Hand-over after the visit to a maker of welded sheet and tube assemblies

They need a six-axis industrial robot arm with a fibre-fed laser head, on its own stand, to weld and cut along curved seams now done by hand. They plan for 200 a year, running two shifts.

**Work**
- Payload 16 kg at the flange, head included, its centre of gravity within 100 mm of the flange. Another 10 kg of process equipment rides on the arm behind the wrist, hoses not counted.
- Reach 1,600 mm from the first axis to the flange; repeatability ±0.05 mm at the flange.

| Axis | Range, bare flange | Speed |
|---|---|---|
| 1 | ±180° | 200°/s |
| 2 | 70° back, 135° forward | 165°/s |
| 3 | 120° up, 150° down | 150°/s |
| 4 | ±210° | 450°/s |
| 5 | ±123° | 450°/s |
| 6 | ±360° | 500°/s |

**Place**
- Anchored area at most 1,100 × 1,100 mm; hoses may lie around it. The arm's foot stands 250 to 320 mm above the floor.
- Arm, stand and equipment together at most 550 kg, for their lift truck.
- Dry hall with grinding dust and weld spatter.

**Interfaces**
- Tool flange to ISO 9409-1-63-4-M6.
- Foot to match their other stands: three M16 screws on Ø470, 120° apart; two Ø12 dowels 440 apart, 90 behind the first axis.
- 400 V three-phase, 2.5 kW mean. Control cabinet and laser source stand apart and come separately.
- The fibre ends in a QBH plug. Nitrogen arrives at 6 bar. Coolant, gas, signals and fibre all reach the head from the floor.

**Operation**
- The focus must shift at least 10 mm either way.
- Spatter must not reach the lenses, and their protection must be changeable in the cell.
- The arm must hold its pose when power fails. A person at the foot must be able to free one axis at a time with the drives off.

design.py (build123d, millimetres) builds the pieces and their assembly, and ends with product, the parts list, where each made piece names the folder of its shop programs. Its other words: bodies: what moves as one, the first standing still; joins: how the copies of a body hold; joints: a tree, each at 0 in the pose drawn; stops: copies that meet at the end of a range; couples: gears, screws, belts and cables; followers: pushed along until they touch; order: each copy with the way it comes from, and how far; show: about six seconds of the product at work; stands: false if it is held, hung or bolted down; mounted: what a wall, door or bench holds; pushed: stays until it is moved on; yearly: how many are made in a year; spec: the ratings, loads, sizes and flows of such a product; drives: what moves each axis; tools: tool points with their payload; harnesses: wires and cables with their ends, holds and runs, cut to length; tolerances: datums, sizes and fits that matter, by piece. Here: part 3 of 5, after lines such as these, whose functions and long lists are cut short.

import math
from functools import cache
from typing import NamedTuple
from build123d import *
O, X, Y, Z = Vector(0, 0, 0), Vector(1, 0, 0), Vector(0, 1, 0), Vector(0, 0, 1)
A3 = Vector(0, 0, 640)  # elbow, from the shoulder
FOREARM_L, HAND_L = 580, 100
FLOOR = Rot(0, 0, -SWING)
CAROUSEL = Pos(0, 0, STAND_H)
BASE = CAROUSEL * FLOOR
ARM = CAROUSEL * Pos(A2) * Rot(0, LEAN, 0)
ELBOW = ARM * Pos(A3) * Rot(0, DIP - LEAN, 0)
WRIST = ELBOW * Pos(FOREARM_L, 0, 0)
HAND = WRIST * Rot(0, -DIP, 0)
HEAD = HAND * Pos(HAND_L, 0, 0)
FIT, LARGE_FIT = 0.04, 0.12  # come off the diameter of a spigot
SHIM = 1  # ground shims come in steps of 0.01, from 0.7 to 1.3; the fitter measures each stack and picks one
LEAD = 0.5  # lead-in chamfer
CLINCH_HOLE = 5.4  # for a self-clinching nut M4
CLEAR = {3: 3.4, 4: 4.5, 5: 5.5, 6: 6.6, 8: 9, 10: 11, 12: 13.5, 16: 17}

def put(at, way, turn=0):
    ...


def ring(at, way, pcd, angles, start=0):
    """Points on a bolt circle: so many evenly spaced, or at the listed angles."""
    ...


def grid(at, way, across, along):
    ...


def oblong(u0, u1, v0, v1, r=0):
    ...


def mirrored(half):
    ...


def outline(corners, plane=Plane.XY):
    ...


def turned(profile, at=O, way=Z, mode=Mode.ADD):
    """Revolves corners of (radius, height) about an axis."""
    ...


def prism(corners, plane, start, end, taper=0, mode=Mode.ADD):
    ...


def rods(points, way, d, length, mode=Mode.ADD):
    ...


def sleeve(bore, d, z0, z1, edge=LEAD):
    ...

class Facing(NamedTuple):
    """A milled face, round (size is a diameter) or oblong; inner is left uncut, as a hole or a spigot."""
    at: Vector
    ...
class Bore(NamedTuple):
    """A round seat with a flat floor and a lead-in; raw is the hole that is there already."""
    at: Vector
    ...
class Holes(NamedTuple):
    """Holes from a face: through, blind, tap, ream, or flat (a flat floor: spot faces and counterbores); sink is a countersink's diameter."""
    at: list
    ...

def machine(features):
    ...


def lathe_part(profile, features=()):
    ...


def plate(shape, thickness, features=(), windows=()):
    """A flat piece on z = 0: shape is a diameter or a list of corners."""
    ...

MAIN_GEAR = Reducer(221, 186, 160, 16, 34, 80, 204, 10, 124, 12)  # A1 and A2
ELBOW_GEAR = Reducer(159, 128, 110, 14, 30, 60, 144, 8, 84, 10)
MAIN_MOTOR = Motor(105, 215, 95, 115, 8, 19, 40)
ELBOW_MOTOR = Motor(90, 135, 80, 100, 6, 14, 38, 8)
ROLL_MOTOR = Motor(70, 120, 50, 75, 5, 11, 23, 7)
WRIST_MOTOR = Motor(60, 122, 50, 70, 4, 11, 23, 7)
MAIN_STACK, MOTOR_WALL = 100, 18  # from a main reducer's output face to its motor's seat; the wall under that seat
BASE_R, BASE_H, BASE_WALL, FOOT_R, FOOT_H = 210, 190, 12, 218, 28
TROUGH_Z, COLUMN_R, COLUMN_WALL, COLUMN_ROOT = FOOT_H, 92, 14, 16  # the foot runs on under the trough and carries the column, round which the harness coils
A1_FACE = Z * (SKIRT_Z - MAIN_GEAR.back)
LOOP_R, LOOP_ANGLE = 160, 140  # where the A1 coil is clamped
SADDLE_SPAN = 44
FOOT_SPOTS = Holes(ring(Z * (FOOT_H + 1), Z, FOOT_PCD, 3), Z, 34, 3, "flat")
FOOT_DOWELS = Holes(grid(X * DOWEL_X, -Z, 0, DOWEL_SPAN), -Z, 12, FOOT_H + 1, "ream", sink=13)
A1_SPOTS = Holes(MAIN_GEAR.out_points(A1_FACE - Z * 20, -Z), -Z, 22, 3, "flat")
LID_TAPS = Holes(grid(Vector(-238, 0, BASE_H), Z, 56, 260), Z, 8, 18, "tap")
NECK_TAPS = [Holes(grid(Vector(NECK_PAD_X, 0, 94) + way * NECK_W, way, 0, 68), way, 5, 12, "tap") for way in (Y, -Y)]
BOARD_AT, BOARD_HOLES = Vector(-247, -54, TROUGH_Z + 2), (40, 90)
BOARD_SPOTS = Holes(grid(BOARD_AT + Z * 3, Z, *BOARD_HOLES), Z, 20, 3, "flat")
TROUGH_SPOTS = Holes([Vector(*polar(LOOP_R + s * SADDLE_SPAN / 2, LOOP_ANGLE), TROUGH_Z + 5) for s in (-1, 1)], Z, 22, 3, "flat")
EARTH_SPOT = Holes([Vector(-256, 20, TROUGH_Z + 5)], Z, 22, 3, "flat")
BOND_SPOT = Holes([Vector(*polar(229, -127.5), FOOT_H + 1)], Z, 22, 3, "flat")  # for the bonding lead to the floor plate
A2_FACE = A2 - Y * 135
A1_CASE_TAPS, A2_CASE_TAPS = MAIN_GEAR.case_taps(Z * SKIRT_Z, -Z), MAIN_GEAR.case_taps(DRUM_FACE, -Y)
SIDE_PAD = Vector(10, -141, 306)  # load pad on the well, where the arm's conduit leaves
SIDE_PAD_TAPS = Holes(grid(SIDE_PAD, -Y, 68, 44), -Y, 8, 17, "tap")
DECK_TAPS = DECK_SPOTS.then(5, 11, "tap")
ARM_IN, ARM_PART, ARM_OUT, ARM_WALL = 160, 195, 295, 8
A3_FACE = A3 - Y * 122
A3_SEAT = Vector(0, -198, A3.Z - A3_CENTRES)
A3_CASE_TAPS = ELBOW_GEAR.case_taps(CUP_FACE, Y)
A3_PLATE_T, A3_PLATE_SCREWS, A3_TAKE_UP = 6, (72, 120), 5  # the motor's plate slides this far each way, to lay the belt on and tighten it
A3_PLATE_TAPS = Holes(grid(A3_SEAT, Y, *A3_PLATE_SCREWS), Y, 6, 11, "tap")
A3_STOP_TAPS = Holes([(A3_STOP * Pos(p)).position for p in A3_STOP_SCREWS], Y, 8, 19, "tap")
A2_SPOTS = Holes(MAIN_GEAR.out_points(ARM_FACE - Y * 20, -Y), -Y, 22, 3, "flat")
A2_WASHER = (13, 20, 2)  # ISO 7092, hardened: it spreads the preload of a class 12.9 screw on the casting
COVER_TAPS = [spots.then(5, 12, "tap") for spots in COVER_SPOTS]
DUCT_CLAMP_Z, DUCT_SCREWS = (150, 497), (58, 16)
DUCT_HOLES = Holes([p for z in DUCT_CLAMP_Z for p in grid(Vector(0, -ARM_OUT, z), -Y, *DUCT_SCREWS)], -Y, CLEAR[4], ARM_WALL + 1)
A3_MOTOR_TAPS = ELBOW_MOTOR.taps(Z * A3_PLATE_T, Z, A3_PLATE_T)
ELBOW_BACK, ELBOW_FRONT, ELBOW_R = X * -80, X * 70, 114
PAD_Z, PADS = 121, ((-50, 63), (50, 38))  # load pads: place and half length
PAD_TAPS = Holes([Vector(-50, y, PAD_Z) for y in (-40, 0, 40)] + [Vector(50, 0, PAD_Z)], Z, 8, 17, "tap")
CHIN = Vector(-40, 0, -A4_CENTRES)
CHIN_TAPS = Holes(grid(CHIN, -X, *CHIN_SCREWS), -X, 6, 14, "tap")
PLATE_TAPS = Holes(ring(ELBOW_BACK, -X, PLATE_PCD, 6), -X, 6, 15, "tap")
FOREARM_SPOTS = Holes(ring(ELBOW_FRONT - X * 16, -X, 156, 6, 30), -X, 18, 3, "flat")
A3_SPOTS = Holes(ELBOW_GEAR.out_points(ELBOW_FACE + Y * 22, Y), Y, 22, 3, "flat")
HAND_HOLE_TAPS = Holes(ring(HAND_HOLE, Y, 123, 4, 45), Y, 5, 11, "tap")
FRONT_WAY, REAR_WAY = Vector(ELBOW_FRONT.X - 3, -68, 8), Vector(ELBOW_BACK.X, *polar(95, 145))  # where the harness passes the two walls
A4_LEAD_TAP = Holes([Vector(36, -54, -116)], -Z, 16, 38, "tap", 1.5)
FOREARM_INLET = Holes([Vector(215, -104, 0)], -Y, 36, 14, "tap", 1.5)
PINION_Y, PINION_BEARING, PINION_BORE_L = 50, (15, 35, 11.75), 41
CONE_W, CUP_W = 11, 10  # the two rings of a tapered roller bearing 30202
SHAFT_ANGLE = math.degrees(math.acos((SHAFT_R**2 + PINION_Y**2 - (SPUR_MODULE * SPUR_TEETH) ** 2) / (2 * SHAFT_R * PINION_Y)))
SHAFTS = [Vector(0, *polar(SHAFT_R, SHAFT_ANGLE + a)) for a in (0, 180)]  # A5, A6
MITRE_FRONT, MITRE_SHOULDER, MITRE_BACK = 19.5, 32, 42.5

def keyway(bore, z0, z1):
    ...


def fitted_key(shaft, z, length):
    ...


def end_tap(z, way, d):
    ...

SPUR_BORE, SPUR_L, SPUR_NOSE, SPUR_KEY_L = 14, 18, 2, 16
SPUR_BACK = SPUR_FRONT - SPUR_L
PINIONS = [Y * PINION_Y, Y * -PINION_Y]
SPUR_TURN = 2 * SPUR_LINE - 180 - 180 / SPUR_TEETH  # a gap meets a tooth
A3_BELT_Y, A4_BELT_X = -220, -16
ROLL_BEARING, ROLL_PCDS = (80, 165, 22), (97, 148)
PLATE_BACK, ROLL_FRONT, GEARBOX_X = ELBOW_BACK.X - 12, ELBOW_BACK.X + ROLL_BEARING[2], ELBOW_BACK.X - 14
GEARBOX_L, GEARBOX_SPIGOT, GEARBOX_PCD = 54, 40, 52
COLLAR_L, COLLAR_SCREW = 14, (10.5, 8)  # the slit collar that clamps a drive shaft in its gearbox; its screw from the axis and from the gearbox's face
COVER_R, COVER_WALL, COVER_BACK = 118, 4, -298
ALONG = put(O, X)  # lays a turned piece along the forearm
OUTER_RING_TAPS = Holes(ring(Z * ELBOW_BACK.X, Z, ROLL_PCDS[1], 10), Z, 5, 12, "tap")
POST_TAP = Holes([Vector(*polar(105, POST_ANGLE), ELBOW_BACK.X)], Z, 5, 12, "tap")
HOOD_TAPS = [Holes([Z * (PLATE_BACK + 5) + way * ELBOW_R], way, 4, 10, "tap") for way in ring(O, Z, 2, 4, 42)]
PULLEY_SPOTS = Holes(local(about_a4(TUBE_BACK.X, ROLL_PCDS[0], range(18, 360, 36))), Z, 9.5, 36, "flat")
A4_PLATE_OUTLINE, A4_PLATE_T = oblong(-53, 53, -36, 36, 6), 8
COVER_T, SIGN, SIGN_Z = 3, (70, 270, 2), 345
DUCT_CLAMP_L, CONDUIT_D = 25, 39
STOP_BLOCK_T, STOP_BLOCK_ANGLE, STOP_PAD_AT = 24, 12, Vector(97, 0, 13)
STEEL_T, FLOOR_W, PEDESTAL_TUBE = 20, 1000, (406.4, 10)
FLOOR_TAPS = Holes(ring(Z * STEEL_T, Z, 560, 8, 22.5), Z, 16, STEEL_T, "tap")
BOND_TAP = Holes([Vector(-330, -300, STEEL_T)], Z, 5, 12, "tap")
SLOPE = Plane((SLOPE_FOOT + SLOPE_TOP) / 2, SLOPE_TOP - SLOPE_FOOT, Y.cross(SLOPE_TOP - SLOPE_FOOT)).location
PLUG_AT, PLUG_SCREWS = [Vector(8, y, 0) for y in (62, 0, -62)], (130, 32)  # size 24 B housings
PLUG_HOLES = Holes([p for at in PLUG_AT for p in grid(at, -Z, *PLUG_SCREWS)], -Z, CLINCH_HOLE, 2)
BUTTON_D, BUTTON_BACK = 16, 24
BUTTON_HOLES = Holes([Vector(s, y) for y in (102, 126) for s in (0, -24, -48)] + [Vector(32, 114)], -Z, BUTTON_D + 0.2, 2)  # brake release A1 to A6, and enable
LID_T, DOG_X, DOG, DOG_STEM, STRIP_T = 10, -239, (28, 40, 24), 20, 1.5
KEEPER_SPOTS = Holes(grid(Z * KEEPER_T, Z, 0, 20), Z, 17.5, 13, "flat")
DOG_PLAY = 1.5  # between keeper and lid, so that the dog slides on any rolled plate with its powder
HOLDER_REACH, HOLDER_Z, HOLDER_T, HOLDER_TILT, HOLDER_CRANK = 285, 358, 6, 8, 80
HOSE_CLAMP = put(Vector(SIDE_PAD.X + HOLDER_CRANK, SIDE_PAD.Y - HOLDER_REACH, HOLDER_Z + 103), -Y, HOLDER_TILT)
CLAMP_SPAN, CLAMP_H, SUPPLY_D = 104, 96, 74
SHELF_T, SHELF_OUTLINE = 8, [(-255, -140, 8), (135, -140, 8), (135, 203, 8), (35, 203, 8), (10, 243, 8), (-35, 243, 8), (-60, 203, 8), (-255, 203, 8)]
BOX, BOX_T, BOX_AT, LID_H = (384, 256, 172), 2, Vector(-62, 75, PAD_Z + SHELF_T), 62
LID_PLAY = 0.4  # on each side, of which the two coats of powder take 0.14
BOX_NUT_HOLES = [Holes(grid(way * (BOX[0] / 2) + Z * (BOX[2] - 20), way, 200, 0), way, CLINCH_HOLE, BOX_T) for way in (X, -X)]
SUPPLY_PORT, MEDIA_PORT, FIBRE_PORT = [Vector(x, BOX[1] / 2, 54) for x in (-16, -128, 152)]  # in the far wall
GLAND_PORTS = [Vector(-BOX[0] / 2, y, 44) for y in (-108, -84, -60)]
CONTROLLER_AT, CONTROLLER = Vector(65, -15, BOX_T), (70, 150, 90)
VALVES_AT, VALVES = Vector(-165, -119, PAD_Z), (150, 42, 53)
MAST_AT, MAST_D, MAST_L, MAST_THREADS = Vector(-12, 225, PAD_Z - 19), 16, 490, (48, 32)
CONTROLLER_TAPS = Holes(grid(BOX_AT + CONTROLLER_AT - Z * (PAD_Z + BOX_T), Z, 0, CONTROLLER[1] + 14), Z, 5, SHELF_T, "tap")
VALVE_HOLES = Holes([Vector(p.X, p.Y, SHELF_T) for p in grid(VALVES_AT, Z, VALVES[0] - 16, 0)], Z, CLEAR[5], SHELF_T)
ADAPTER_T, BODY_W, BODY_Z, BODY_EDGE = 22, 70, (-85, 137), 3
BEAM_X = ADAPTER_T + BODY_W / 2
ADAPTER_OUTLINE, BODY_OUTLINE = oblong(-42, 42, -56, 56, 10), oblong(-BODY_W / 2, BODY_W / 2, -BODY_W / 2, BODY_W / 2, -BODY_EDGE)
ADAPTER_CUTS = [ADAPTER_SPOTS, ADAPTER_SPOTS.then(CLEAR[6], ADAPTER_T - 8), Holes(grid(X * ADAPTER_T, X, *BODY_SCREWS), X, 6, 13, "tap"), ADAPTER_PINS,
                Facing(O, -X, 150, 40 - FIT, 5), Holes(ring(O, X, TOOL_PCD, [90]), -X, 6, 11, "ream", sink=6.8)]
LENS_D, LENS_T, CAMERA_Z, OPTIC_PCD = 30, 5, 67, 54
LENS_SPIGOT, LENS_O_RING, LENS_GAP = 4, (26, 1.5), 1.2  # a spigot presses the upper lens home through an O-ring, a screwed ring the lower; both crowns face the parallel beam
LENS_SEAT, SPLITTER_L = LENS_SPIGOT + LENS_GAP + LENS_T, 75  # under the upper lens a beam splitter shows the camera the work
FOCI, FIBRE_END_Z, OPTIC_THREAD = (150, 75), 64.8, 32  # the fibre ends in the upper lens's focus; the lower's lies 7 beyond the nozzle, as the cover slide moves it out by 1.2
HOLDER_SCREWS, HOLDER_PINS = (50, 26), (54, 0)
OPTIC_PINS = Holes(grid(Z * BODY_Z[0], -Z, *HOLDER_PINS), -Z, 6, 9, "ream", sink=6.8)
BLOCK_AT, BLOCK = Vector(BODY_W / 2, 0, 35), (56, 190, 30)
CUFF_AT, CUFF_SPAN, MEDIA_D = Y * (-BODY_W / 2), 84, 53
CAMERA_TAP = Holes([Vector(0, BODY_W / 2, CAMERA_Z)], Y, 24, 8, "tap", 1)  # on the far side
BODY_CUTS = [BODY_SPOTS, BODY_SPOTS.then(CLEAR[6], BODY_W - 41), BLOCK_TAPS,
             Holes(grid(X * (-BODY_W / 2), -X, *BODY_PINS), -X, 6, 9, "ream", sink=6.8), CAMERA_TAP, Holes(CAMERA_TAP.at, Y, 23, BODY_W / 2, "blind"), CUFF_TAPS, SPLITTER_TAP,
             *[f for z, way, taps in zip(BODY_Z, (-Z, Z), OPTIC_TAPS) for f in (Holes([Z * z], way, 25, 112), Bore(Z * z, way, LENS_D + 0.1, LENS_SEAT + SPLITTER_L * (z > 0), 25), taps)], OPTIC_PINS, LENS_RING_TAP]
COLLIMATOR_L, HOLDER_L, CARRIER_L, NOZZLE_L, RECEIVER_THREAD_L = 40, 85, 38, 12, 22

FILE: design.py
COLLIMATOR_PROFILE = [(12.5, -LENS_SPIGOT), (LENS_D / 2, -LENS_SPIGOT, -LEAD), (LENS_D / 2, 0), (33, 0), (33, 10, -LEAD), (21, 10), (21, COLLIMATOR_L, -1), (OPTIC_THREAD / 2, COLLIMATOR_L),
                      (OPTIC_THREAD / 2, COLLIMATOR_L - RECEIVER_THREAD_L - 3), (12.5, COLLIMATOR_L - RECEIVER_THREAD_L - 3)]
COLLIMATOR_HOLES = Holes(ring(Z * 10, Z, OPTIC_PCD, 4, 45), Z, CLEAR[5], 10)
HOLDER_PROFILE = [(12.5, 0), (55, 0), (65, 12), (65, 46), (46, 62), (44, HOLDER_L, -2), (12, HOLDER_L), (12, HOLDER_L - 14), (12.5, HOLDER_L - 14)]
HOLDER_SPOTS = Holes(grid(Z * HOLDER_L, Z, *HOLDER_SCREWS), Z, 10, HOLDER_L - 25, "flat")
GAS_SPOT = Holes([Vector(0, 65, 36)], Y, 16, 1, "flat")  # the gas comes in under the cover slide
GAS_TAP = GAS_SPOT.then(10, 9, "tap")._replace(pitch=1)
COOLANT_SPOTS = [Holes([way * 64 + Vector(0, 24, 22)], way, 16, 8, "flat") for way in (X, -X)]  # coolant runs straight through the holder
COOLANT_TAPS = [spot.then(10, 9, "tap")._replace(pitch=1) for spot in COOLANT_SPOTS]
DRAWER_W, DRAWER_T, DRAWER_OUT, SLIDE_T = 38, 10, 76, 4  # a drawer carries the glass that keeps spatter off the lens; it pulls out on the far side
DRAWER_TAP = Holes([Vector(0, -48, DRAWER_T)], -Z, 4, 9, "tap")
HOLDER_PIN_HOLES = OPTIC_PINS._replace(at=grid(O, -Z, *HOLDER_PINS))
NOZZLE_HOLDER_CUTS = [HOLDER_SPOTS, Holes(grid(O, -Z, *HOLDER_SCREWS), -Z, CLEAR[5], 25), HOLDER_PIN_HOLES, GAS_SPOT, GAS_TAP, GAS_SPOT.then(8, 54),
                      Facing(Vector(0, DRAWER_W / 2 - 47, DRAWER_T), -Z, (DRAWER_W, 94), stock=DRAWER_T, cutter=12), DRAWER_TAP,
                      *COOLANT_SPOTS, *COOLANT_TAPS, *[spot.then(8, 57) for spot in COOLANT_SPOTS]]
DRAWER_OUTLINE = oblong(0.1 - DRAWER_W / 2, DRAWER_W / 2 - 0.1, -DRAWER_OUT, DRAWER_W / 2 - 0.1, 7)
SLIDE_SEAT = Bore(Z * DRAWER_T, Z, LENS_D + 0.1, SLIDE_T + LENS_GAP, 25, 0)
DRAWER_CUTS = [Holes([Z * DRAWER_T], Z, 25, DRAWER_T), SLIDE_SEAT, Holes(DRAWER_TAP.at, Z, CLEAR[4], DRAWER_T)]
CARRIER_THREAD, NOZZLE_THREAD, RELIEF, NOZZLE_BORE = (24, 1.5, 12), (12, 1, 9), 3, 5  # a thread's diameter, pitch and length with the relief


def threaded_stub(bore, d, pitch, length):
    root = d / 2 - 0.7 * pitch
    return [(bore / 2, -length), (d / 2, -length, -0.7 * pitch), (d / 2, -RELIEF), (root, -RELIEF), (root, 0)]


CARRIER_PROFILE = [*threaded_stub(11, *CARRIER_THREAD), (37, 0, -LEAD), (37, 22, -2), (32, 22), (16, CARRIER_L), (6, CARRIER_L), (6, CARRIER_L - 10), (5.5, CARRIER_L - 10)]
NOZZLE_PROFILE = [*threaded_stub(NOZZLE_BORE, *NOZZLE_THREAD), (14, 0, -LEAD), (14, 5), (5, NOZZLE_L), (NOZZLE_BORE / 2, NOZZLE_L)]


def make_head_adapter():
    with BuildPart() as adapter:
        prism(ADAPTER_OUTLINE, Plane.YZ, -5, ADAPTER_T)
        machine(ADAPTER_CUTS)
    return adapter.part


def make_head_body():
    with BuildPart() as body:
        prism(BODY_OUTLINE, Plane.XY, *BODY_Z)
        machine(BODY_CUTS)
    return body.part


def make_collimator():
    return lathe_part(COLLIMATOR_PROFILE, [COLLIMATOR_HOLES])


def make_nozzle_holder():
    return lathe_part(HOLDER_PROFILE, NOZZLE_HOLDER_CUTS)


def make_slide_drawer():
    with BuildPart() as drawer:
        prism(DRAWER_OUTLINE, Plane.XY, RUNNING_GAP, DRAWER_T)
        machine(DRAWER_CUTS)
    return drawer.part


def make_nozzle_carrier():
    return lathe_part(CARRIER_PROFILE)


def make_nozzle():
    return lathe_part(NOZZLE_PROFILE)


BOARD, BOARD_T, STANDOFF_L = (50, 100), 1.6, 10


def make_brake_board():
    return plate(oblong(-BOARD[0] / 2, BOARD[0] / 2, -BOARD[1] / 2, BOARD[1] / 2), BOARD_T, [Holes(grid(Z * BOARD_T, Z, *BOARD_HOLES), Z, 3.2, BOARD_T)])


# ---------------------------------------------------------------- bought drives; z = 0 is the face that each is mounted by, and its motor lies toward +z
RUNNING_GAP, INPUT_D, REDUCER_RACE, GEARBOX_RACES = 0.1, 30, 42, (4, 42)
MAIN_O_RING, ELBOW_O_RING, O_RING_Z = (181, 3), (124, 2.5), 4.5
OUTPUT_CAP = (32, 7)  # shuts the grease room at the output's centre bore
OUTPUT_CAP_SEAT = Bore(O, -Z, OUTPUT_CAP[0], OUTPUT_CAP[1] + LEAD)
M23_PLUG, PLUG_THREAD = (28, 64), 10


def race(z, mode=Mode.ADD):
    """The bearing that keeps a shaft in its unit."""
    gap = RUNNING_GAP * (mode == Mode.SUBTRACT)
    rods([Z * (z - gap)], Z, INPUT_D + 8 + 2 * gap, 5 + 2 * gap, mode)


def reducer_case(gear, o_ring):
    r, groove = gear.spigot / 2 - FIT / 2, [gear.back + O_RING_Z + s * 0.68 * o_ring[1] for s in (-1, 1)]
    inside, shoulder, end = gear.output / 2 + RUNNING_GAP, gear.back + 8.5, gear.length - 12
    return lathe_part([(inside, 6), (r, 6, -1), (r, gear.front), (gear.flange / 2, gear.front, -LEAD), (gear.flange / 2, gear.back, -LEAD), (r, gear.back),
                       (r, groove[0]), (o_ring[0] / 2, groove[0]), (o_ring[0] / 2, groove[1]), (r, groove[1]), (r, shoulder, -LEAD), (r - 6, shoulder), (r - 6, end, -1), (inside, end)],
                      [Holes(gear.case_points(Z * gear.back, Z), Z, CLEAR[gear.case_screw], gear.back - gear.front)])


def output_taps(gear):
    return Holes(gear.out_points(O, -Z), -Z, gear.out_screw, 2 * gear.out_screw, "tap")


def reducer_output(gear):
    with BuildPart() as carrier:
        turned(sleeve(INPUT_D + 2 * RUNNING_GAP, gear.output - FIT, 0, gear.length - 10))
        race(REDUCER_RACE, Mode.SUBTRACT)
        rods(ring(Z * (gear.length - 10), Z, gear.output * 0.62, 3), Z, gear.output * 0.62 - INPUT_D - 1, 9)  # the wheels on its three crankshafts
        machine([output_taps(gear), OUTPUT_CAP_SEAT])
    return carrier.part


def keyed_sleeve(bore, z0, z1, bore_from, bore_to, race_z):
    with BuildPart() as hub:
        turned(sleeve(0, INPUT_D, z0, z1, 1))
        race(race_z)
        rods([Z * bore_from], Z, bore, bore_to - bore_from, Mode.SUBTRACT)
        keyway(bore, bore_from, bore_to)
    return hub.part


def make_main_reducer_input():
    return keyed_sleeve(MAIN_MOTOR.shaft, 40, MAIN_STACK - 4, MAIN_STACK - MAIN_MOTOR.shaft_l - 2, MAIN_STACK, REDUCER_RACE)


def make_elbow_reducer_input():
    end = A3_FACE.Y - A3_BELT_Y + A3_PULLEY[3]
    with BuildPart() as shaft:
        turned(sleeve(0, INPUT_D, 10, end - A3_PULLEY[2] - A3_PULLEY[3]))
        turned(sleeve(0, ELBOW_MOTOR.shaft, 10, end))
        race(REDUCER_RACE)
        fitted_key(ELBOW_MOTOR.shaft, end - 13, 20)
    return shaft.part


def socket_mouth(motor):
    """Where a motor's angled socket opens, which way, and its thread."""
    if motor is WRIST_MOTOR:
        return Vector(motor.square / 2 + 13, 0, 44), Z, 17
    return Vector(motor.square / 2 + 20, 0, motor.length - 52), -Z, 23


def motor_case(motor):
    half, notch = motor.square / 2, motor.pcd / 2 / math.sqrt(2) - motor.screw
    mouth, way, thread = socket_mouth(motor)
    knee = mouth - way * (thread + 5)
    with BuildPart() as case:
        seam = motor.length * 0.72
        for z0, z1, r in ((0, motor.flange, half), (motor.flange, motor.length, half - 1), (motor.flange + 1, seam, half), (seam + 1, motor.length - 2, half)):
            prism(oblong(-r, r, -r, r, -motor.screw * 0.6), Plane.XY, z0, z1)
        with BuildSketch(Plane.XY.offset(motor.flange)):
            with PolarLocations(0, 4):
                add(outline(oblong(notch, motor.square, notch, motor.square, motor.screw)))
        extrude(amount=motor.length, mode=Mode.SUBTRACT)
        turned(sleeve(0, motor.spigot - FIT, -3, 1))
        rods(grid(Z * (motor.length - 1), Z, 1.6 * notch, 1.6 * notch), Z, motor.screw, 1, Mode.SUBTRACT)
        prism(oblong(-thread / 2 - 3, thread / 2 + 3, knee.Z - thread / 2 - 3, knee.Z + thread / 2 + 3, 3), Plane.YZ, half - 1, half + 3)
        prism([(half, knee.Z - way.Z * (thread / 2 + 1)), (knee.X + thread / 2 + 1, knee.Z - way.Z * (thread / 2 + 1), thread * 0.7), (knee.X + thread / 2 + 1, knee.Z + way.Z * (thread / 2 + 1)),
               (half, knee.Z + way.Z * (thread / 2 + 1))], Plane.XZ, -thread / 2 - 1, thread / 2 + 1)
        rods([knee], way, thread, thread + 5)
        turned(rotor_profile(motor, RUNNING_GAP), mode=Mode.SUBTRACT)
        machine([Holes(motor.points(Z * motor.flange, Z), Z, CLEAR[motor.screw], motor.flange)])
    return case.part


def rotor_profile(motor, gap=0):
    shaft, drum, z0, z1 = motor.shaft / 2 + gap, motor.square * 0.28 + gap, 2 * motor.flange - gap, motor.length * 0.68 + gap
    return [(0, -motor.shaft_l), (shaft, -motor.shaft_l, -LEAD), (shaft, z0), (drum, z0), (drum, z1), (shaft, z1), (shaft, motor.length - 12 + gap), (0, motor.length - 12 + gap)]


def motor_rotor(motor):
    with BuildPart() as rotor:
        turned(rotor_profile(motor))
        fitted_key(motor.shaft, 2 + 0.7 * motor.shaft - motor.shaft_l, 1.4 * motor.shaft)
    return rotor.part


def make_motor_plug():
    r, length = M23_PLUG[0] / 2, M23_PLUG[1] - PLUG_THREAD
    return lathe_part([(0, 0), (11.5, 0), (11.5, -PLUG_THREAD), (r, -PLUG_THREAD, -1), (r, 10, -1), (r - 2, 10), (r - 2, 14), (r - 1, 14), (r - 1, 42), (r - 4, length), (0, length)])


GEARBOX_TAPS = Holes(ring(O, -Z, GEARBOX_PCD, 4, 45), -Z, 5, 10, "tap")
SUN_Z = 27


def gearbox_case(motor):
    half = motor.square / 2
    with BuildPart() as case:
        turned([(0, -3), (GEARBOX_SPIGOT / 2 - FIT / 2, -3, -LEAD), (GEARBOX_SPIGOT / 2 - FIT / 2, 0), (29.8, 0, -LEAD), (29.8, GEARBOX_L - 14), (0, GEARBOX_L - 14)])
        prism(oblong(-half, half, -half, half, -motor.screw * 0.6), Plane.XY, GEARBOX_L - 14, GEARBOX_L)
        for z in GEARBOX_RACES:
            race(z, Mode.SUBTRACT)
        machine([Bore(Z * GEARBOX_L, Z, motor.spigot, 3.5), Holes([Z * GEARBOX_L], Z, INPUT_D + 2 * RUNNING_GAP, GEARBOX_L + 3), GEARBOX_TAPS, motor.taps(Z * GEARBOX_L, Z, 12)])
    return case.part


def make_gearbox_input():
    return keyed_sleeve(WRIST_MOTOR.shaft, SUN_Z + RUNNING_GAP, GEARBOX_L - 4, SUN_Z + 3, GEARBOX_L, GEARBOX_RACES[1])


COLLAR = Plane.XY.rotated((0, 0, SPUR_TURN - SHAFT_ANGLE))  # x points to the key hole
COLLAR_SPOT = Holes([COLLAR.from_local_coords((INPUT_D / 2, COLLAR_SCREW[0], -COLLAR_SCREW[1]))], COLLAR.x_dir, 7.2, 12, "flat")
COLLAR_HOLE = COLLAR_SPOT.then(CLEAR[4], 3.5)
COLLAR_TAP = COLLAR_HOLE.then(4, 12, "tap")


def make_wrist_gearbox_output():
    """Hollow, with a slit collar."""
    with BuildPart() as hub:
        add(keyed_sleeve(SPUR_BORE, -COLLAR_L, SUN_Z, -COLLAR_L, 13, GEARBOX_RACES[0]))
        prism(oblong(-0.5, 0.5, 0, INPUT_D), COLLAR, -COLLAR_L, -3, mode=Mode.SUBTRACT)
        prism(oblong(-INPUT_D, INPUT_D, 0, INPUT_D), COLLAR, -3.5, -2.5, mode=Mode.SUBTRACT)
        machine([COLLAR_SPOT, COLLAR_HOLE, COLLAR_TAP])
    return hub.part


def make_roll_gearbox_output():
    with BuildPart() as shaft:
        turned(sleeve(0, INPUT_D, CHIN.X - A4_PLATE_T - A4_BELT_X + A4_PULLEY[2], SUN_Z))
        turned(sleeve(0, A4_PULLEY[0], -44, 0))
        race(GEARBOX_RACES[0])
        fitted_key(A4_PULLEY[0], -28, 25)
    return shaft.part


A3_PULLEY, A4_PULLEY = (14, 30, 18, 10), (16, 36, 22, 13)  # bore, hub, and the two ends from the middle of the belt


def pulley_tap(size):
    return Holes([Vector(-size[1] / 2, 0, 4 - size[2])], -X, 4, (size[1] - size[0]) / 2 + 1, "tap")


def timing_pulley(belt, size, flange=-1):
    """Has one flange, on the hub's side or (1) the other: its bare end is pushed into the belt's loop."""
    bore, hub, back, front = size
    r, w = belt.radius(1) - belt.land, belt.width / 2 + 1
    with BuildPart() as pulley:
        turned([(bore / 2, -back, -LEAD), (hub / 2, -back), (hub / 2, -front), (r, -front, -1), (r, front, -1), (bore / 2, front)])
        belt.grooves(1, -front, front)
        turned(sleeve(hub, 2 * r + 5, *sorted((flange * w, flange * front)), 0))
        keyway(bore, -back, front)
        machine([pulley_tap(size)])
    return pulley.part


def timing_belt(belt):
    width, depth = belt.groove
    tooth = [(-0.42 * width, 0), (-0.22 * width, 0.85 * depth), (0.22 * width, 0.85 * depth), (0.42 * width, 0)]
    slant = math.degrees(math.asin((belt.radius(0) - belt.radius(1)) / belt.centres))
    with BuildPart() as loop:
        with BuildSketch():
            with BuildLine():
                near = CenterArc((0, 0), belt.radius(0) + 2 * belt.land, 90 - slant, 180 + 2 * slant)
                far = CenterArc((belt.centres, 0), belt.radius(1) + 2 * belt.land, slant - 90, 180 - 2 * slant)
                Line(near @ 1, far @ 0)
                Line(far @ 1, near @ 0)
            make_face()
            add(outline([belt.point((k + 0.5) * belt.pitch + s, -belt.land - h) for k in range(belt.teeth) for s, h in tooth]), mode=Mode.SUBTRACT)
        extrude(amount=belt.width / 2, both=True)
    return loop.part


# ---------------------------------------------------------------- bearings, seals and other standard parts
# Bearings are drawn as two rings; the balls or rollers are one with the inner
INNER_RING_TAPS = Holes(ring(Z * ROLL_BEARING[2], Z, ROLL_PCDS[0], 10, SHAFT_ANGLE + 18), Z, 5, ROLL_BEARING[2], "tap")
OUTER_RING_SPOTS = Holes(ring(Z * ROLL_BEARING[2], Z, ROLL_PCDS[1], 10), Z, 9.5, 5.4, "flat")


def inner_ring(size, share=0.32, features=()):
    return lathe_part(sleeve(size[0], size[0] + share * (size[1] - size[0]), 0, size[2], 0.3), features)


def outer_ring(size, share=0.32, features=()):
    return lathe_part(sleeve(size[0] + share * (size[1] - size[0]) + 2 * RUNNING_GAP, size[1], 0, size[2], 0.3), features)


def ball_ring(size, inner):
    """The inner ring of a ball bearing with its row of balls, or the outer with its raceway."""
    with BuildPart() as part:
        add((inner_ring if inner else outer_ring)(size, 0.5))
        with Locations(Z * (size[2] / 2)):
            Torus((size[0] + size[1]) / 4, (size[1] - size[0]) / 8 + RUNNING_GAP * (not inner), mode=Mode.ADD if inner else Mode.SUBTRACT)
    return part.part


def taper_ring(inner):
    """The cone, with its rollers, or the cup; the cup's back lies on z = 0."""
    bore, d, width = PINION_BEARING
    if inner:
        return lathe_part([(bore / 2, width - CONE_W, -0.3), (13.2, width - CONE_W), (15.1, CUP_W - 1), (12, CUP_W), (12, width), (bore / 2, width, -LEAD)])
    return lathe_part([(13.13, 0), (d / 2, 0, -LEAD), (d / 2, CUP_W, -0.3), (15.43, CUP_W)])


def shaft_seal(size):
    """The air side lies on z = 0."""
    section = [(0.9, 0), (1, 0.1), (1, 0.9), (0.9, 1), (0.72, 1), (0.72, 0.28), (0.36, 0.28), (0.42, 0.9), (0.2, 0.9), (0, 0.65), (0, 0.6), (0.2, 0.28), (0.2, 0)]
    return lathe_part([((size[0] + a * (size[1] - size[0])) / 2, b * size[2]) for a, b in section])


def sealing_cap(size):
    """The air side lies on z = 0."""
    r, width, wall = size[0] / 2, size[1], 1.5
    return lathe_part([(0, 0), (r, 0, -LEAD), (r, width, -LEAD), (r - wall, width), (r - wall, wall), (0, wall)])


def o_ring(size):
    with BuildPart() as seal:
        Torus(sum(size) / 2, size[1] / 2)
    return seal.part


def washer(bore, d, thickness):
    return lathe_part(sleeve(bore, d, 0, thickness, 0))


SHIMS = {"Cup shim": (31, 34.9), "Cone shim": (15.1, 21), "Cheek shim": (36, 41.9), "Mitre shim": (51, 54.9), "Hub shim": (35.1, 41), "Flange shim": (20.1, 25)}


def shim(name):
    return washer(*SHIMS[name], SHIM)


def hexagon(flats, z0, z1, mode=Mode.ADD):
    prism([polar(flats / math.sqrt(3), 60 * k) for k in range(6)], Plane.XY, z0, z1, mode=mode)


CAP, BUTTON, SUNK, GRUB, DOWEL = "ISO4762", "ISO7380", "ISO10642", "ISO4026", "ISO2338"
CAP_HEADS = {3: (5.5, 2.5), 4: (7, 3), 5: (8.5, 4), 6: (10, 5), 8: (13, 6), 10: (16, 8), 12: (18, 10), 16: (24, 14)}  # diameter and key
BUTTON_HEADS = {4: (7.6, 2.5), 5: (9.5, 3), 6: (10.5, 4), 8: (14, 5)}


@cache
def fastener(kind, d, length):
    if kind == DOWEL:
        return lathe_part(sleeve(0, d, 0, length, d / 12))
    across, flats = (CAP_HEADS if kind == CAP else BUTTON_HEADS)[d]
    head = {CAP: [(d / 2, 0), (across / 2, 0), (across / 2, d, -d / 10)], BUTTON: [(d / 2, 0), (across / 2, 0), (across / 2, 0.22 * d, d / 4), (0.4 * d, 0.55 * d)],
            SUNK: [(d / 2, -0.62 * d), (1.12 * d, 0)], GRUB: [(d / 2, 0)]}[kind]
    top = head[-1][1]
    with BuildPart() as screw:
        turned([(0, -length), (d / 2, -length, -d / 10), *head, (0, top)])
        hexagon(d / 2 if kind == GRUB else flats, top - (0.55 if kind == CAP else 0.4) * d, top, Mode.SUBTRACT)
    return screw.part


PLUG_RING = (10.2, 14, 1)  # DIN 7603, under the plug of each grease room


def make_screw_plug():
    with BuildPart() as plug:
        turned([(0, -8), (5, -8, -LEAD), (5, 0), (7, 0), (7, 3, -LEAD), (0, 3)])
        hexagon(5, -2, 3, Mode.SUBTRACT)
    return plug.part


def nut(d, flats, height):
    with BuildPart() as part:
        hexagon(flats, 0, height)
        rods([O], Z, d, height, Mode.SUBTRACT)
    return part.part


def make_clinch_nut():
    return lathe_part([(2, -0.9), (CLINCH_HOLE / 2, -0.9), (CLINCH_HOLE / 2, 0), (3.95, 0), (3.95, 2), (2, 2)])


def standoff(d, flats, length):
    with BuildPart() as part:
        hexagon(flats, 0, length)
        rods([O], -Z, d, 2 * d)
        machine([end_tap(length, Z, d)])
    return part.part


def stop_buffer(size):
    d, length, stud = size
    return lathe_part([(0, -1.5 * stud), (stud / 2, -1.5 * stud, -LEAD), (stud / 2, 0), (d / 2, 0), (d / 2, length, 3), (0, length)])


def make_release_button():  # drawn at rest, in one piece
    return lathe_part([(0, -BUTTON_BACK), (7, -BUTTON_BACK, -1), (7, -14), (BUTTON_D / 2, -14, -LEAD), (BUTTON_D / 2, 0), (9, 0), (9, 2, -1), (6.5, 2), (6.5, 1), (6, 1), (6, 1.8), (0, 1.8)])


# ---------------------------------------------------------------- what holds the cables and hoses
class Fitting(NamedTuple):
    """A gland or conduit fitting; its thread points to -z, and an angled one bends toward +x."""
    thread: float
    grips: float
    length: float
    stub: float = 12
    bend: float = 0
    radius = 64

    @property
    def socket(self):
        return Pos(self.radius, 0, 6) * Rot(0, self.bend, 0) * Pos(-self.radius, 0, 0)

    @property
    def grip(self):
        return self.socket * Pos(0, 0, self.length - 6)

    def part(self):
        flats, bore = max(self.thread + 4, self.grips + 8), min(self.thread - 6, self.grips)
        with BuildPart() as fitting:
            hexagon(flats, 0, 6)
            turned(sleeve(0, self.thread, -self.stub, 3))
            rods([Z * 6], -Z, bore, 6 + self.stub, Mode.SUBTRACT)
            if self.bend:
                with BuildSketch(Plane.XY.offset(6)):
                    Circle(flats / 2 - 4)
                    Circle(bore / 2, mode=Mode.SUBTRACT)
                revolve(axis=Axis((self.radius, 0, 6), Y), revolution_arc=self.bend)
            mouth = Plane(self.socket)
            turned([(bore / 2, 0), (flats / 2 - 0.5, 0), (flats / 2 - 0.5, self.length, 2), (bore / 2, self.length)], mouth.origin, mouth.z_dir)
            rods([mouth.origin + mouth.z_dir * 2], mouth.z_dir, self.grips, self.length, Mode.SUBTRACT)
        return fitting.part

    def threads(self):
        return Holes([O], Z, self.thread, self.stub, pitch=1.5).threads(male=True)


FIBRE_D, TRUNK_D, SADDLE_T = 53, 24, 3
CONDUIT_FITTING, GLAND, BOX_GLAND = Fitting(36, CONDUIT_D, 24), Fitting(16, 10, 16, 8), Fitting(12, 6, 12, 8)
SUPPLY_FITTING, MEDIA_FITTING, FIBRE_FITTING = Fitting(63, SUPPLY_D, 30, bend=45), Fitting(50, MEDIA_D, 24, bend=45), Fitting(50, FIBRE_D, 24, bend=90)
HOUSING, HOOD_H, INSERT_BACK = (120, 43, 28), 76, 8
HOOD_GLAND, HOOD_GLAND_L = put(Vector(11 - HOUSING[0] / 2, 0, HOOD_H / 2 + 11), Vector(22 - HOOD_H, 0, 22).normalized(), 30), 24


def make_saddle_clamp():
    r = TRUNK_D / 2 + SADDLE_T
    with BuildPart() as saddle:
        prism(mirrored([(SADDLE_SPAN / 2 + 7, 0), (SADDLE_SPAN / 2 + 7, SADDLE_T), (r, SADDLE_T), (r, 2 * r, r - 0.1)]), Plane.XZ, -7, 7)
        rods([Vector(0, -7, r)], Y, TRUNK_D, 14, Mode.SUBTRACT)
        machine([Holes(grid(Z * SADDLE_T, Z, SADDLE_SPAN, 0), Z, CLEAR[5], SADDLE_T)])
    return saddle.part


def make_grommet():
    return lathe_part([(8, -10, 1), (11, -10, -1), (11, 0), (13, 0), (13, 3, 1), (8, 3, 1)])


def block(size, z0, z1, r=3, mode=Mode.ADD):
    prism(oblong(-size[0] / 2, size[0] / 2, -size[1] / 2, size[1] / 2, r), Plane.XY, z0, z1, mode=mode)


def make_socket_housing():
    with BuildPart() as housing:
        block((PLUG_SCREWS[0] + 10, HOUSING[1]), 0, 4)
        block(HOUSING, 4, HOUSING[2])
        for x in (-35, 35):
            prism(oblong(x - 8, x + 8, 10, HOUSING[2] + 16, 6), Plane.XZ, -HOUSING[1] / 2 - 3, HOUSING[1] / 2 + 3)  # locking levers
        block(HOUSING, HOUSING[2], 2 * HOUSING[2], mode=Mode.SUBTRACT)
        block((106, 34), 0, HOUSING[2], 2, Mode.SUBTRACT)
        machine([Holes(grid(Z * 4, Z, *PLUG_SCREWS), Z, CLEAR[4], 4)])
    return housing.part


def make_contact_insert():
    with BuildPart() as insert:
        block((106, 34), -INSERT_BACK, HOUSING[2] - 2, 2)
    return insert.part

def make_plug_hood():
    half = HOUSING[0] / 2
    with BuildPart() as hood:
        prism([(-half, 0), (half, 0), (half, HOOD_H, 8), (22 - half, HOOD_H, 8), (-half, 22, 8)], Plane.XZ, -HOUSING[1] / 2, HOUSING[1] / 2)
        fillet([e for e in hood.edges() if abs(e.center().Y) > 1 and e.center().Z > 1], 3)
        prism([polar(19, 60 * k) for k in range(6)], Plane(HOOD_GLAND), -1, 6)
        turned([(0, 6), (15, 6), (15, HOOD_GLAND_L, 4), (0, HOOD_GLAND_L)], HOOD_GLAND.position, Plane(HOOD_GLAND).z_dir)
    return hood.part


def trumpet(hose_d, half, flare):
    """A bore with flared mouths, whose middle grips a hose."""
    r = hose_d / 2
    return [(0, -half), (r + flare, -half), (r, -half / 3, 40), (r, half / 3, 40), (r + flare, half), (0, half)]


def make_hose_clamp():
    with BuildPart() as clamp:
        block((CLAMP_SPAN + 24, 56), 0, CLAMP_H - 5, 8)
        block((CLAMP_SPAN + 30, 60), CLAMP_H / 2 - 1, CLAMP_H / 2 + 1, mode=Mode.SUBTRACT)
        block((CLAMP_SPAN + 20, 52), 0, CLAMP_H - 5, 6)
        turned(trumpet(SUPPLY_D, 28, 1.5), Z * (CLAMP_H / 2), Y, Mode.SUBTRACT)
        machine([Holes(grid(Z * CLAMP_H, Z, CLAMP_SPAN, 0), Z, CLEAR[8], CLAMP_H)])
    return clamp.part


def make_clamp_cover():
    return plate(oblong(-CLAMP_SPAN / 2 - 12, CLAMP_SPAN / 2 + 12, -15, 15, 8), 5, [Holes(grid(Z * 5, Z, CLAMP_SPAN, 0), Z, CLEAR[8], 5)])


GUIDE = Pos(-3, 62, 34) * Rot(0, -30, 0)  # the hose's ring, from the top of the mast


def make_hose_guide():
    """Two half shells that close round the hose, in a band with a boss. Drawn as one"""
    with BuildPart() as guide:
        turned([(0, -62), (44, -62, 10), (60, -22), (64, -22, 2), (64, 22, 2), (60, 22), (44, 62, 10), (0, 62)], GUIDE.position, Plane(GUIDE).z_dir)
        turned(trumpet(FIBRE_D, 62, 8), GUIDE.position, Plane(GUIDE).z_dir, Mode.SUBTRACT)
        turned(sleeve(0, 2 * MAST_D, -MAST_THREADS[1], 34, 2))
        rods([O], -Z, MAST_D, 60, Mode.SUBTRACT)
    return guide.part


# ---------------------------------------------------------------- bought process equipment
MANIFOLD_X = -83  # the end plate with the ports
VALVE_PORTS = [Vector(MANIFOLD_X, -9, z) for z in (-21, -36, -51)]
VALVE_TAPS = Holes(grid(O, Z, VALVES[0] - 16, 0), Z, 5, 12, "tap")


def make_valve_unit():
    with BuildPart() as unit:
        block(VALVES, 0, -30)
        with BuildSketch(Plane.XY.offset(-30)):
            with GridLocations(VALVES[0] / 8, 0, 8, 1):
                RectangleRounded(VALVES[0] / 8 - 1, VALVES[1] - 4, 2)
        extrude(amount=30 - VALVES[2])
        prism(oblong(-VALVES[1] / 2, 9, -61, 0, 3), Plane.YZ, MANIFOLD_X, 4 - VALVES[0] / 2)
        machine([VALVE_TAPS])
    return unit.part


CONTROLLER_SOCKETS = [Vector(-CONTROLLER[0] / 2 - 12, y, 60) for y in (-55, -20, 15)]


def make_head_controller():
    with BuildPart() as unit:
        block((CONTROLLER[0], CONTROLLER[1] + 28), 0, 3)
        block(CONTROLLER, 3, CONTROLLER[2], 5)
        rods(CONTROLLER_SOCKETS, X, 12, 14)
        machine([Holes(grid(Z * 3, Z, 0, CONTROLLER[1] + 14), Z, CLEAR[5], 3)])
    return unit.part


CAMERA, CAMERA_AT = (76, 44, 46), Vector(-98, 114, CAMERA_Z)  # it stands off to the far side, so that it passes beside the wrist as A5 tilts
CAMERA_PORTS = [CAMERA_AT + Vector(x, y, CAMERA[2] / 2) for x, y in ((-18, -10), (18, -10), (-26, 10))]  # coolant in and out, and its lead


def make_camera():
    """Water-cooled; it looks into the head through a lens and a corner mirror."""
    corner = Vector(0, CAMERA_AT.Y, CAMERA_Z)
    with BuildPart() as camera:
        with Locations(CAMERA_AT):
            Box(*CAMERA)
        with Locations(corner):
            Box(38, 38, 38)
        chamfer(camera.edges(), 4)
        turned([(0, -7), (12, -7, -LEAD), (12, 0), (19, 0), (19, 12, -1), (15, 12), (15, 62), (0, 62)], CAMERA_TAP.at[0], Y)
        turned([(0, 18), (14, 18), (14, 30), (17, 30, -1), (17, 46, -1), (15, 46), (15, 62), (0, 62)], corner, -X)
    return camera.part


SENSOR_TILT, SENSOR_W, SENSOR_ENDS, SENSOR_TOP = 25, 44, (-112, -32), 64
KNOB_TAPS = [Holes([Vector(-BLOCK[0] / 2, 26, 16)], -X, 5, 12, "tap"), Holes([Vector(-SENSOR_W / 2, y, 49) for y in (-60, -97)], -X, 5, 12, "tap")]  # they lock its height, tilt and window


def make_seam_sensor():
    """It hangs on a slide; its snout looks down past the nozzle holder, at the seam ahead of the nozzle."""
    with BuildPart() as sensor:
        block(BLOCK, 0, 8)
        block((BLOCK[0], BLOCK[1] - 40), 8, BLOCK[2], 6)
        chamfer(sensor.edges().group_by(Axis.Z)[-1], 3)
        prism([(SENSOR_ENDS[0], BLOCK[2] + 4, 3), (-70, BLOCK[2] + 4), (-70, BLOCK[2]), (SENSOR_ENDS[1] + 30, BLOCK[2]), (SENSOR_ENDS[1], SENSOR_TOP, 6), (SENSOR_ENDS[0], SENSOR_TOP, 3)], Plane.YZ, -SENSOR_W / 2, SENSOR_W / 2)
        rods([Vector(0, SENSOR_ENDS[0] + 5, SENSOR_TOP - 12)], Vector(0, *polar(-1, SENSOR_TILT)), 18, 16)
        machine([*KNOB_TAPS, spots := Holes(grid(Z * SENSOR_TOP, Z, 0, BLOCK[1] - 20), Z, 10, SENSOR_TOP - 8), spots.then(CLEAR[5], 8)])
    return sensor.part


def make_knurled_screw():  # DIN 464 M5 x 10
    return lathe_part([(0, -10), (2.5, -10, -LEAD), (2.5, 0), (5, 0), (5, 7.5, 1), (10, 7.5, -LEAD), (10, 11.5, -LEAD), (0, 11.5)])


CUFF = Pos(8, 0, 52) * Rot(0, 0, 35) * Rot(0, -45, 0)  # the media hose leaves the coupling along this z
CUFF_FLOOR, CUFF_MOUTH = -6, 48


def make_media_coupling():
    mouth, r = Plane(CUFF), MEDIA_D / 2 + 5
    with BuildPart() as coupling:
        block((30, CUFF_SPAN + 46), 0, 8)
        block((58, CUFF_SPAN + 12), 0, 52, 6)
        turned([(0, -18), (r, -18, 10), (r, CUFF_MOUTH, 2), (0, CUFF_MOUTH)], mouth.origin, mouth.z_dir)
        rods([mouth.origin + mouth.z_dir * CUFF_FLOOR], mouth.z_dir, MEDIA_D, 90, Mode.SUBTRACT)
        machine([Holes(grid(Z * 8, Z, 0, CUFF_SPAN + 30), Z, CLEAR[5], 8)])
    return coupling.part


FIBRE_PLUG_L, FIBRE_CUFF_L, FERRULE, CUFF_GRIP = 122, 95, (16, 40), 12


def make_fibre_plug():
    """QBH; the fibre's end lies on z = 0. Its bayonet pins and interlock rings are not drawn"""
    return lathe_part([(0, 0), (FERRULE[0] / 2, 0, -1), (FERRULE[0] / 2, FERRULE[1]), (13, FERRULE[1]), (13, FIBRE_PLUG_L), (0, FIBRE_PLUG_L)])


def make_fibre_receiver():
    """The QBH bayonet socket. It screws 4 in or out of the collimator, which moves the focus by 16, and a nut locks it."""
    bore = FERRULE[0] / 2 + FIT / 2
    return lathe_part([(11, -40), (OPTIC_THREAD / 2, -40, -LEAD), (OPTIC_THREAD / 2, -12), (18, -12), (18, 14), (19, 14), (19, FERRULE[1], -2), (bore, FERRULE[1], -LEAD), (bore, 0), (5, 0)])


def make_fibre_cuff():
    return lathe_part([(13, 0), (39, 0, 8), (39, 50, 4), (34, 56), (34, FIBRE_CUFF_L, 3), (FIBRE_D / 2, FIBRE_CUFF_L), (FIBRE_D / 2, CUFF_GRIP), (13, CUFF_GRIP)])


ELBOW_MOUTH = Vector(22, 0, 14)


def push_in_elbow():
    with BuildPart() as fitting:
        turned([(0, -7), (5, -7, -LEAD), (5, 6), (6.2, 6), (6.2, ELBOW_MOUTH.Z + 8, -1), (0, ELBOW_MOUTH.Z + 8)])
        hexagon(13, 0, 6)
        turned(sleeve(0, 11, 0, ELBOW_MOUTH.X), Z * ELBOW_MOUTH.Z, X)
        machine([socket := Holes([ELBOW_MOUTH], X, 6, 15), socket.then(4.5, 8), Holes([Z * -7], -Z, 5, ELBOW_MOUTH.Z + 10)])
    return fitting.part


def lens(focus):
    radius = 0.45 * focus  # plano-convex, in fused silica
    with BuildPart() as glass:
        with BuildSketch(Plane.XZ):
            with BuildLine():
                crown = RadiusArc((0, LENS_T + radius - math.sqrt(radius**2 - 12**2)), (12, LENS_T), radius)
                Polyline(crown @ 1, (LENS_D / 2, LENS_T), (LENS_D / 2, 0), (0, 0), crown @ 0)
            make_face()
        revolve()
    return glass.part


def make_beam_splitter():
    with BuildPart() as cell:
        turned(sleeve(0, LENS_D, 0, SPLITTER_L))
        prism([(-15, -1), (15, LENS_D - 1), (15, LENS_D + 1), (-15, 1)], Plane.YZ, -LENS_D, LENS_D, mode=Mode.INTERSECT)
        turned(sleeve(25, LENS_D, 0, SPLITTER_L))
        rods([Vector(0, 9, LENS_D / 2)], Y, 15, 10, Mode.SUBTRACT)
    return cell.part


# ---------------------------------------------------------------- where the units stand
MAIN_CASES = [CAROUSEL * put(A1_FACE, Z), CAROUSEL * put(A2_FACE, Y)]
MAIN_INPUTS = [case * Rot(0, 0, 180) for case in MAIN_CASES]
A3_CASE, A3_INPUT = ARM * put(A3_FACE, -Y), ARM * put(A3_FACE, -Y, -90)
A3_PULLEYS = [ARM * put(Vector(0, A3_BELT_Y, z), -Y, -90) for z in (A3.Z, A3_SEAT.Z)]
A4_PLATE = CHIN - X * A4_PLATE_T
A4_PINION = ELBOW * put(Vector(A4_BELT_X, 0, CHIN.Z), X, -90)
SIDES = [WRIST, WRIST * Rot(180, 0, 0)]  # the wrist's two halves: A5, A6
PINION_AXES = [side * put(PINIONS[0], X) for side in SIDES]
SHAFT_AXES = [side * put(SHAFTS[0], X, SPUR_TURN) for side in SIDES]
DRIVE_SHAFTS = [axis * Pos(0, 0, -FOREARM_L) for axis in SHAFT_AXES]
GEARBOXES = [ELBOW * put(A4_PLATE, -X, 180)] + [ELBOW * put(s + X * GEARBOX_X, -X, 90 - SHAFT_ANGLE) for s in SHAFTS]
GEARBOX_OUTPUTS = [shaft * put(Z * GEARBOX_X, -Z) for shaft in DRIVE_SHAFTS]
MOTORS = [*[(MAIN_MOTOR, place * Pos(0, 0, MAIN_STACK)) for place in MAIN_INPUTS], (ELBOW_MOTOR, ARM * put(A3_SEAT + Y * A3_PLATE_T, Y, 90)),
          *[(motor, place * Pos(0, 0, GEARBOX_L)) for motor, place in zip((ROLL_MOTOR, WRIST_MOTOR, WRIST_MOTOR), GEARBOXES)]]
SOCKETS = [place * put(*socket_mouth(motor)[:2]) for motor, place in MOTORS]
CROSS, SPINDLE, BARREL = HAND * put(O, -Y), HAND * ALONG, ELBOW * ALONG
HOUSINGS = [BASE * SLOPE * put(at, -Z) for at in PLUG_AT]
SADDLES = [BASE * put(Vector(*polar(LOOP_R, LOOP_ANGLE), TROUGH_Z + 2), Z, LOOP_ANGLE), CAROUSEL * put(Vector(*polar(LOOP_R, -LOOP_ANGLE), DECK_TAPS.at[0].Z), -Z, LOOP_ANGLE)]
DUCT_CLAMPS = [ARM * Pos(0, 7 - ARM_OUT, z - DUCT_CLAMP_L / 2) for z in DUCT_CLAMP_Z]
CONDUIT_ENDS = [CAROUSEL * put(SIDE_PAD, -Y), ELBOW * put(FOREARM_INLET.at[0], -Y)]
GROMMETS = [ELBOW * put(FRONT_WAY, X), ELBOW * put(REAR_WAY + X * (PLATE_BACK - ELBOW_BACK.X), -X)]
A4_GLAND = ELBOW * put(A4_LEAD_TAP.at[0], -Z)
TIE_POST = BARREL * put(POST_TAP.at[0] - Z * POST_TAP.depth, -Z)
STOP_DOG = BASE * Pos(DOG_X, 0, BASE_H - DOG_PLAY)
BRAKE_BOARD = BASE * Pos(BOARD_AT + Z * STANDOFF_L)
BOX_FRAME, BEAM_FRAME, MAST_TOP = ELBOW * Pos(BOX_AT), HEAD * Pos(BEAM_X, 0, 0), ELBOW * Pos(MAST_AT + Z * MAST_L)
PORTS = [BOX_FRAME * put(SUPPLY_PORT, Y, -55), BOX_FRAME * put(MEDIA_PORT, Y, 145), BOX_FRAME * put(FIBRE_PORT, Y, -82), *[BOX_FRAME * put(p, -X) for p in GLAND_PORTS]]
OPTICS = [BEAM_FRAME * put(Z * z, way) for z, way in zip(BODY_Z, (-Z, Z))]
FIBRE_PLUG, COUPLING, GAS_FITTING = OPTICS[1] * Pos(0, 0, FIBRE_END_Z), BEAM_FRAME * put(CUFF_AT, -Y), OPTICS[0] * put(GAS_TAP.at[0], Y, 90)
COOLANT_FITTINGS = [OPTICS[0] * put(tap.at[0], tap.way, -20 * tap.way.X) for tap in COOLANT_TAPS]
SENSOR = BEAM_FRAME * put(BLOCK_AT, X)
A3_PLATE, BUTTONS = ARM * put(A3_SEAT, Y), BUTTON_HOLES.places(BASE * SLOPE)
SPUR_WASHERS = [axis * put(Z * SPUR_BACK, -Z) for axis in PINION_AXES]
MITRE_WASHER, DOG_KEEPER = SPINDLE * put(Z * MITRE_FRONT, -Z), STOP_DOG * put(O, -Z)
CLINCH_NUTS = PLUG_HOLES.backs(BASE * SLOPE) + [p for holes in BOX_NUT_HOLES for p in holes.backs(BOX_FRAME)]
EARTH_POINTS, LOCK_WASHER_T = EARTH_SPOT.places(BASE, -3) + BOND_SPOT.places(BASE, -3) + BOND_TAP.places(FLOOR), 0.6

FASTENERS = {  # standard, diameter, length, the body that they ride on, and their places
    "Pedestal screw": (CAP, 16, 40, "base", FLOOR_TAPS.places(FLOOR, STEEL_T + 3)),
    "Foot dowel": (DOWEL, 12, 40, "base", FOOT_DOWELS.places(BASE, -22)),
    "Foot screw": (CAP, 16, 45, "base", FOOT_SPOTS.places(BASE, -3)),
    "Socket screw": (CAP, 4, 10, "base", PLUG_HOLES.places(BASE * SLOPE, 4)),
    "Connection box screw": (BUTTON, 5, 12, "base", [p for taps in NECK_TAPS for p in taps.places(BASE, 2)]),
    "Stop lid screw": (BUTTON, 8, 25, "base", LID_TAPS.places(BASE, LID_T)),
    "Board screw": (CAP, 3, 6, "base", BOARD_SPOTS.places(BASE, STANDOFF_L + BOARD_T - 3)),
    "Trough saddle screw": (CAP, 5, 12, "base", TROUGH_SPOTS.places(BASE, SADDLE_T - 3)),
    "Earth screw": (CAP, 5, 12, "base", [point * Pos(0, 0, LOCK_WASHER_T + 1) for point in EARTH_POINTS]),
    "Dog screw": (CAP, 10, 55, "stop dog", KEEPER_SPOTS.places(DOG_KEEPER, -KEEPER_SPOTS.depth)),
    "A1 output screw": (CAP, 12, 35, "base", A1_SPOTS.places(BASE, -3)),
    "A1 case screw": (CAP, 10, 35, "carousel", A1_CASE_TAPS.places(CAROUSEL, MAIN_GEAR.back - MAIN_GEAR.front)),
    "A2 case screw": (CAP, 10, 35, "carousel", A2_CASE_TAPS.places(CAROUSEL, MAIN_GEAR.back - MAIN_GEAR.front)),
    "Deck saddle screw": (CAP, 5, 12, "carousel", DECK_TAPS.places(CAROUSEL, SADDLE_T)),
    "Main motor screw": (CAP, 8, 25, "carousel", [p for motor, place in MOTORS[:2] for p in motor.taps(O, Z, 0).places(place, motor.flange)]),
    "Bracket screw": (CAP, 8, 20, "carousel", SIDE_PAD_TAPS.places(CAROUSEL, HOLDER_T)),
    "Hose clamp screw": (CAP, 8, 110, "carousel", [CAROUSEL * HOSE_CLAMP * Pos(p) for p in grid(Z * CLAMP_H, Z, CLAMP_SPAN, 0)]),
    "A2 output screw": (CAP, 12, 35, "lower arm", A2_SPOTS.places(ARM, A2_WASHER[2] - A2_SPOTS.depth)),
    "A3 case screw": (CAP, 8, 30, "lower arm", A3_CASE_TAPS.places(ARM, ELBOW_GEAR.back - ELBOW_GEAR.front)),
    "A3 stop screw": (CAP, 8, 40, "lower arm", A3_STOP_TAPS.places(ARM, STOP_BLOCK_T)),
    "A3 motor screw": (CAP, 6, 14, "lower arm", A3_MOTOR_TAPS.places(A3_PLATE, ELBOW_MOTOR.flange + 0.5)),
    "A3 plate screw": (CAP, 6, 20, "lower arm", A3_PLATE_TAPS.places(ARM, A3_PLATE_T + 1.6)),
    "Cup cover screw": (BUTTON, 5, 12, "lower arm", [p for taps in COVER_TAPS for p in taps.places(ARM, COVER_T)]),
    "Duct screw": (BUTTON, 4, 16, "lower arm", DUCT_HOLES.places(ARM)),
    "A3 input set screw": (GRUB, 4, 8, "A3 input", pulley_tap(A3_PULLEY).places(A3_PULLEYS[0])),
    "A3 motor set screw": (GRUB, 4, 8, "A3 rotor", pulley_tap(A3_PULLEY).places(A3_PULLEYS[1])),
    "A3 output screw": (CAP, 10, 35, "elbow", A3_SPOTS.places(ELBOW, -3)),
    "Forearm screw": (CAP, 8, 25, "elbow", FOREARM_SPOTS.places(ELBOW, -3)),
    "Bearing plate screw": (CAP, 6, 25, "elbow", PLATE_TAPS.places(ELBOW, ELBOW_BACK.X - PLATE_BACK)),
    "Outer ring screw": (CAP, 5, 25, "elbow", OUTER_RING_TAPS.places(BARREL, ROLL_BEARING[2] - OUTER_RING_SPOTS.depth)),
    "A4 gearbox screw": (SUNK, 5, 16, "elbow", GEARBOX_TAPS.places(GEARBOXES[0], A4_PLATE_T)),
    "A4 motor screw": (CAP, 5, 16, "elbow", ROLL_MOTOR.taps(O, Z, 0).places(MOTORS[3][1], ROLL_MOTOR.flange)),
    "A4 plate screw": (CAP, 6, 20, "elbow", CHIN_TAPS.places(ELBOW, A4_PLATE_T + 1.6)),
    "A4 set screw": (GRUB, 4, 10, "A4 pinion", pulley_tap(A4_PULLEY).places(A4_PINION)),
    "Hand hole screw": (BUTTON, 5, 12, "elbow", HAND_HOLE_TAPS.places(ELBOW, COVER_T)),
    "Rear cover screw": (BUTTON, 4, 12, "elbow", [p for taps in HOOD_TAPS for p in taps.places(BARREL, COVER_R - ELBOW_R)]),
    "Shelf screw": (CAP, 8, 25, "elbow", PAD_TAPS.places(ELBOW, SHELF_T + BOX_T)),
    "Controller screw": (CAP, 5, 12, "elbow", CONTROLLER_TAPS.places(ELBOW * Pos(0, 0, PAD_Z), BOX_T + 3)),
    "Valve screw": (CAP, 5, 16, "elbow", VALVE_HOLES.places(ELBOW * Pos(0, 0, PAD_Z))),
    "Box lid screw": (BUTTON, 4, 8, "elbow", [p for holes in BOX_NUT_HOLES for p in holes.places(BOX_FRAME, BOX_T + LID_PLAY)]),
    "Roll pulley screw": (CAP, 5, 25, "wrist", PULLEY_SPOTS.places(BARREL, -PULLEY_SPOTS.depth)),
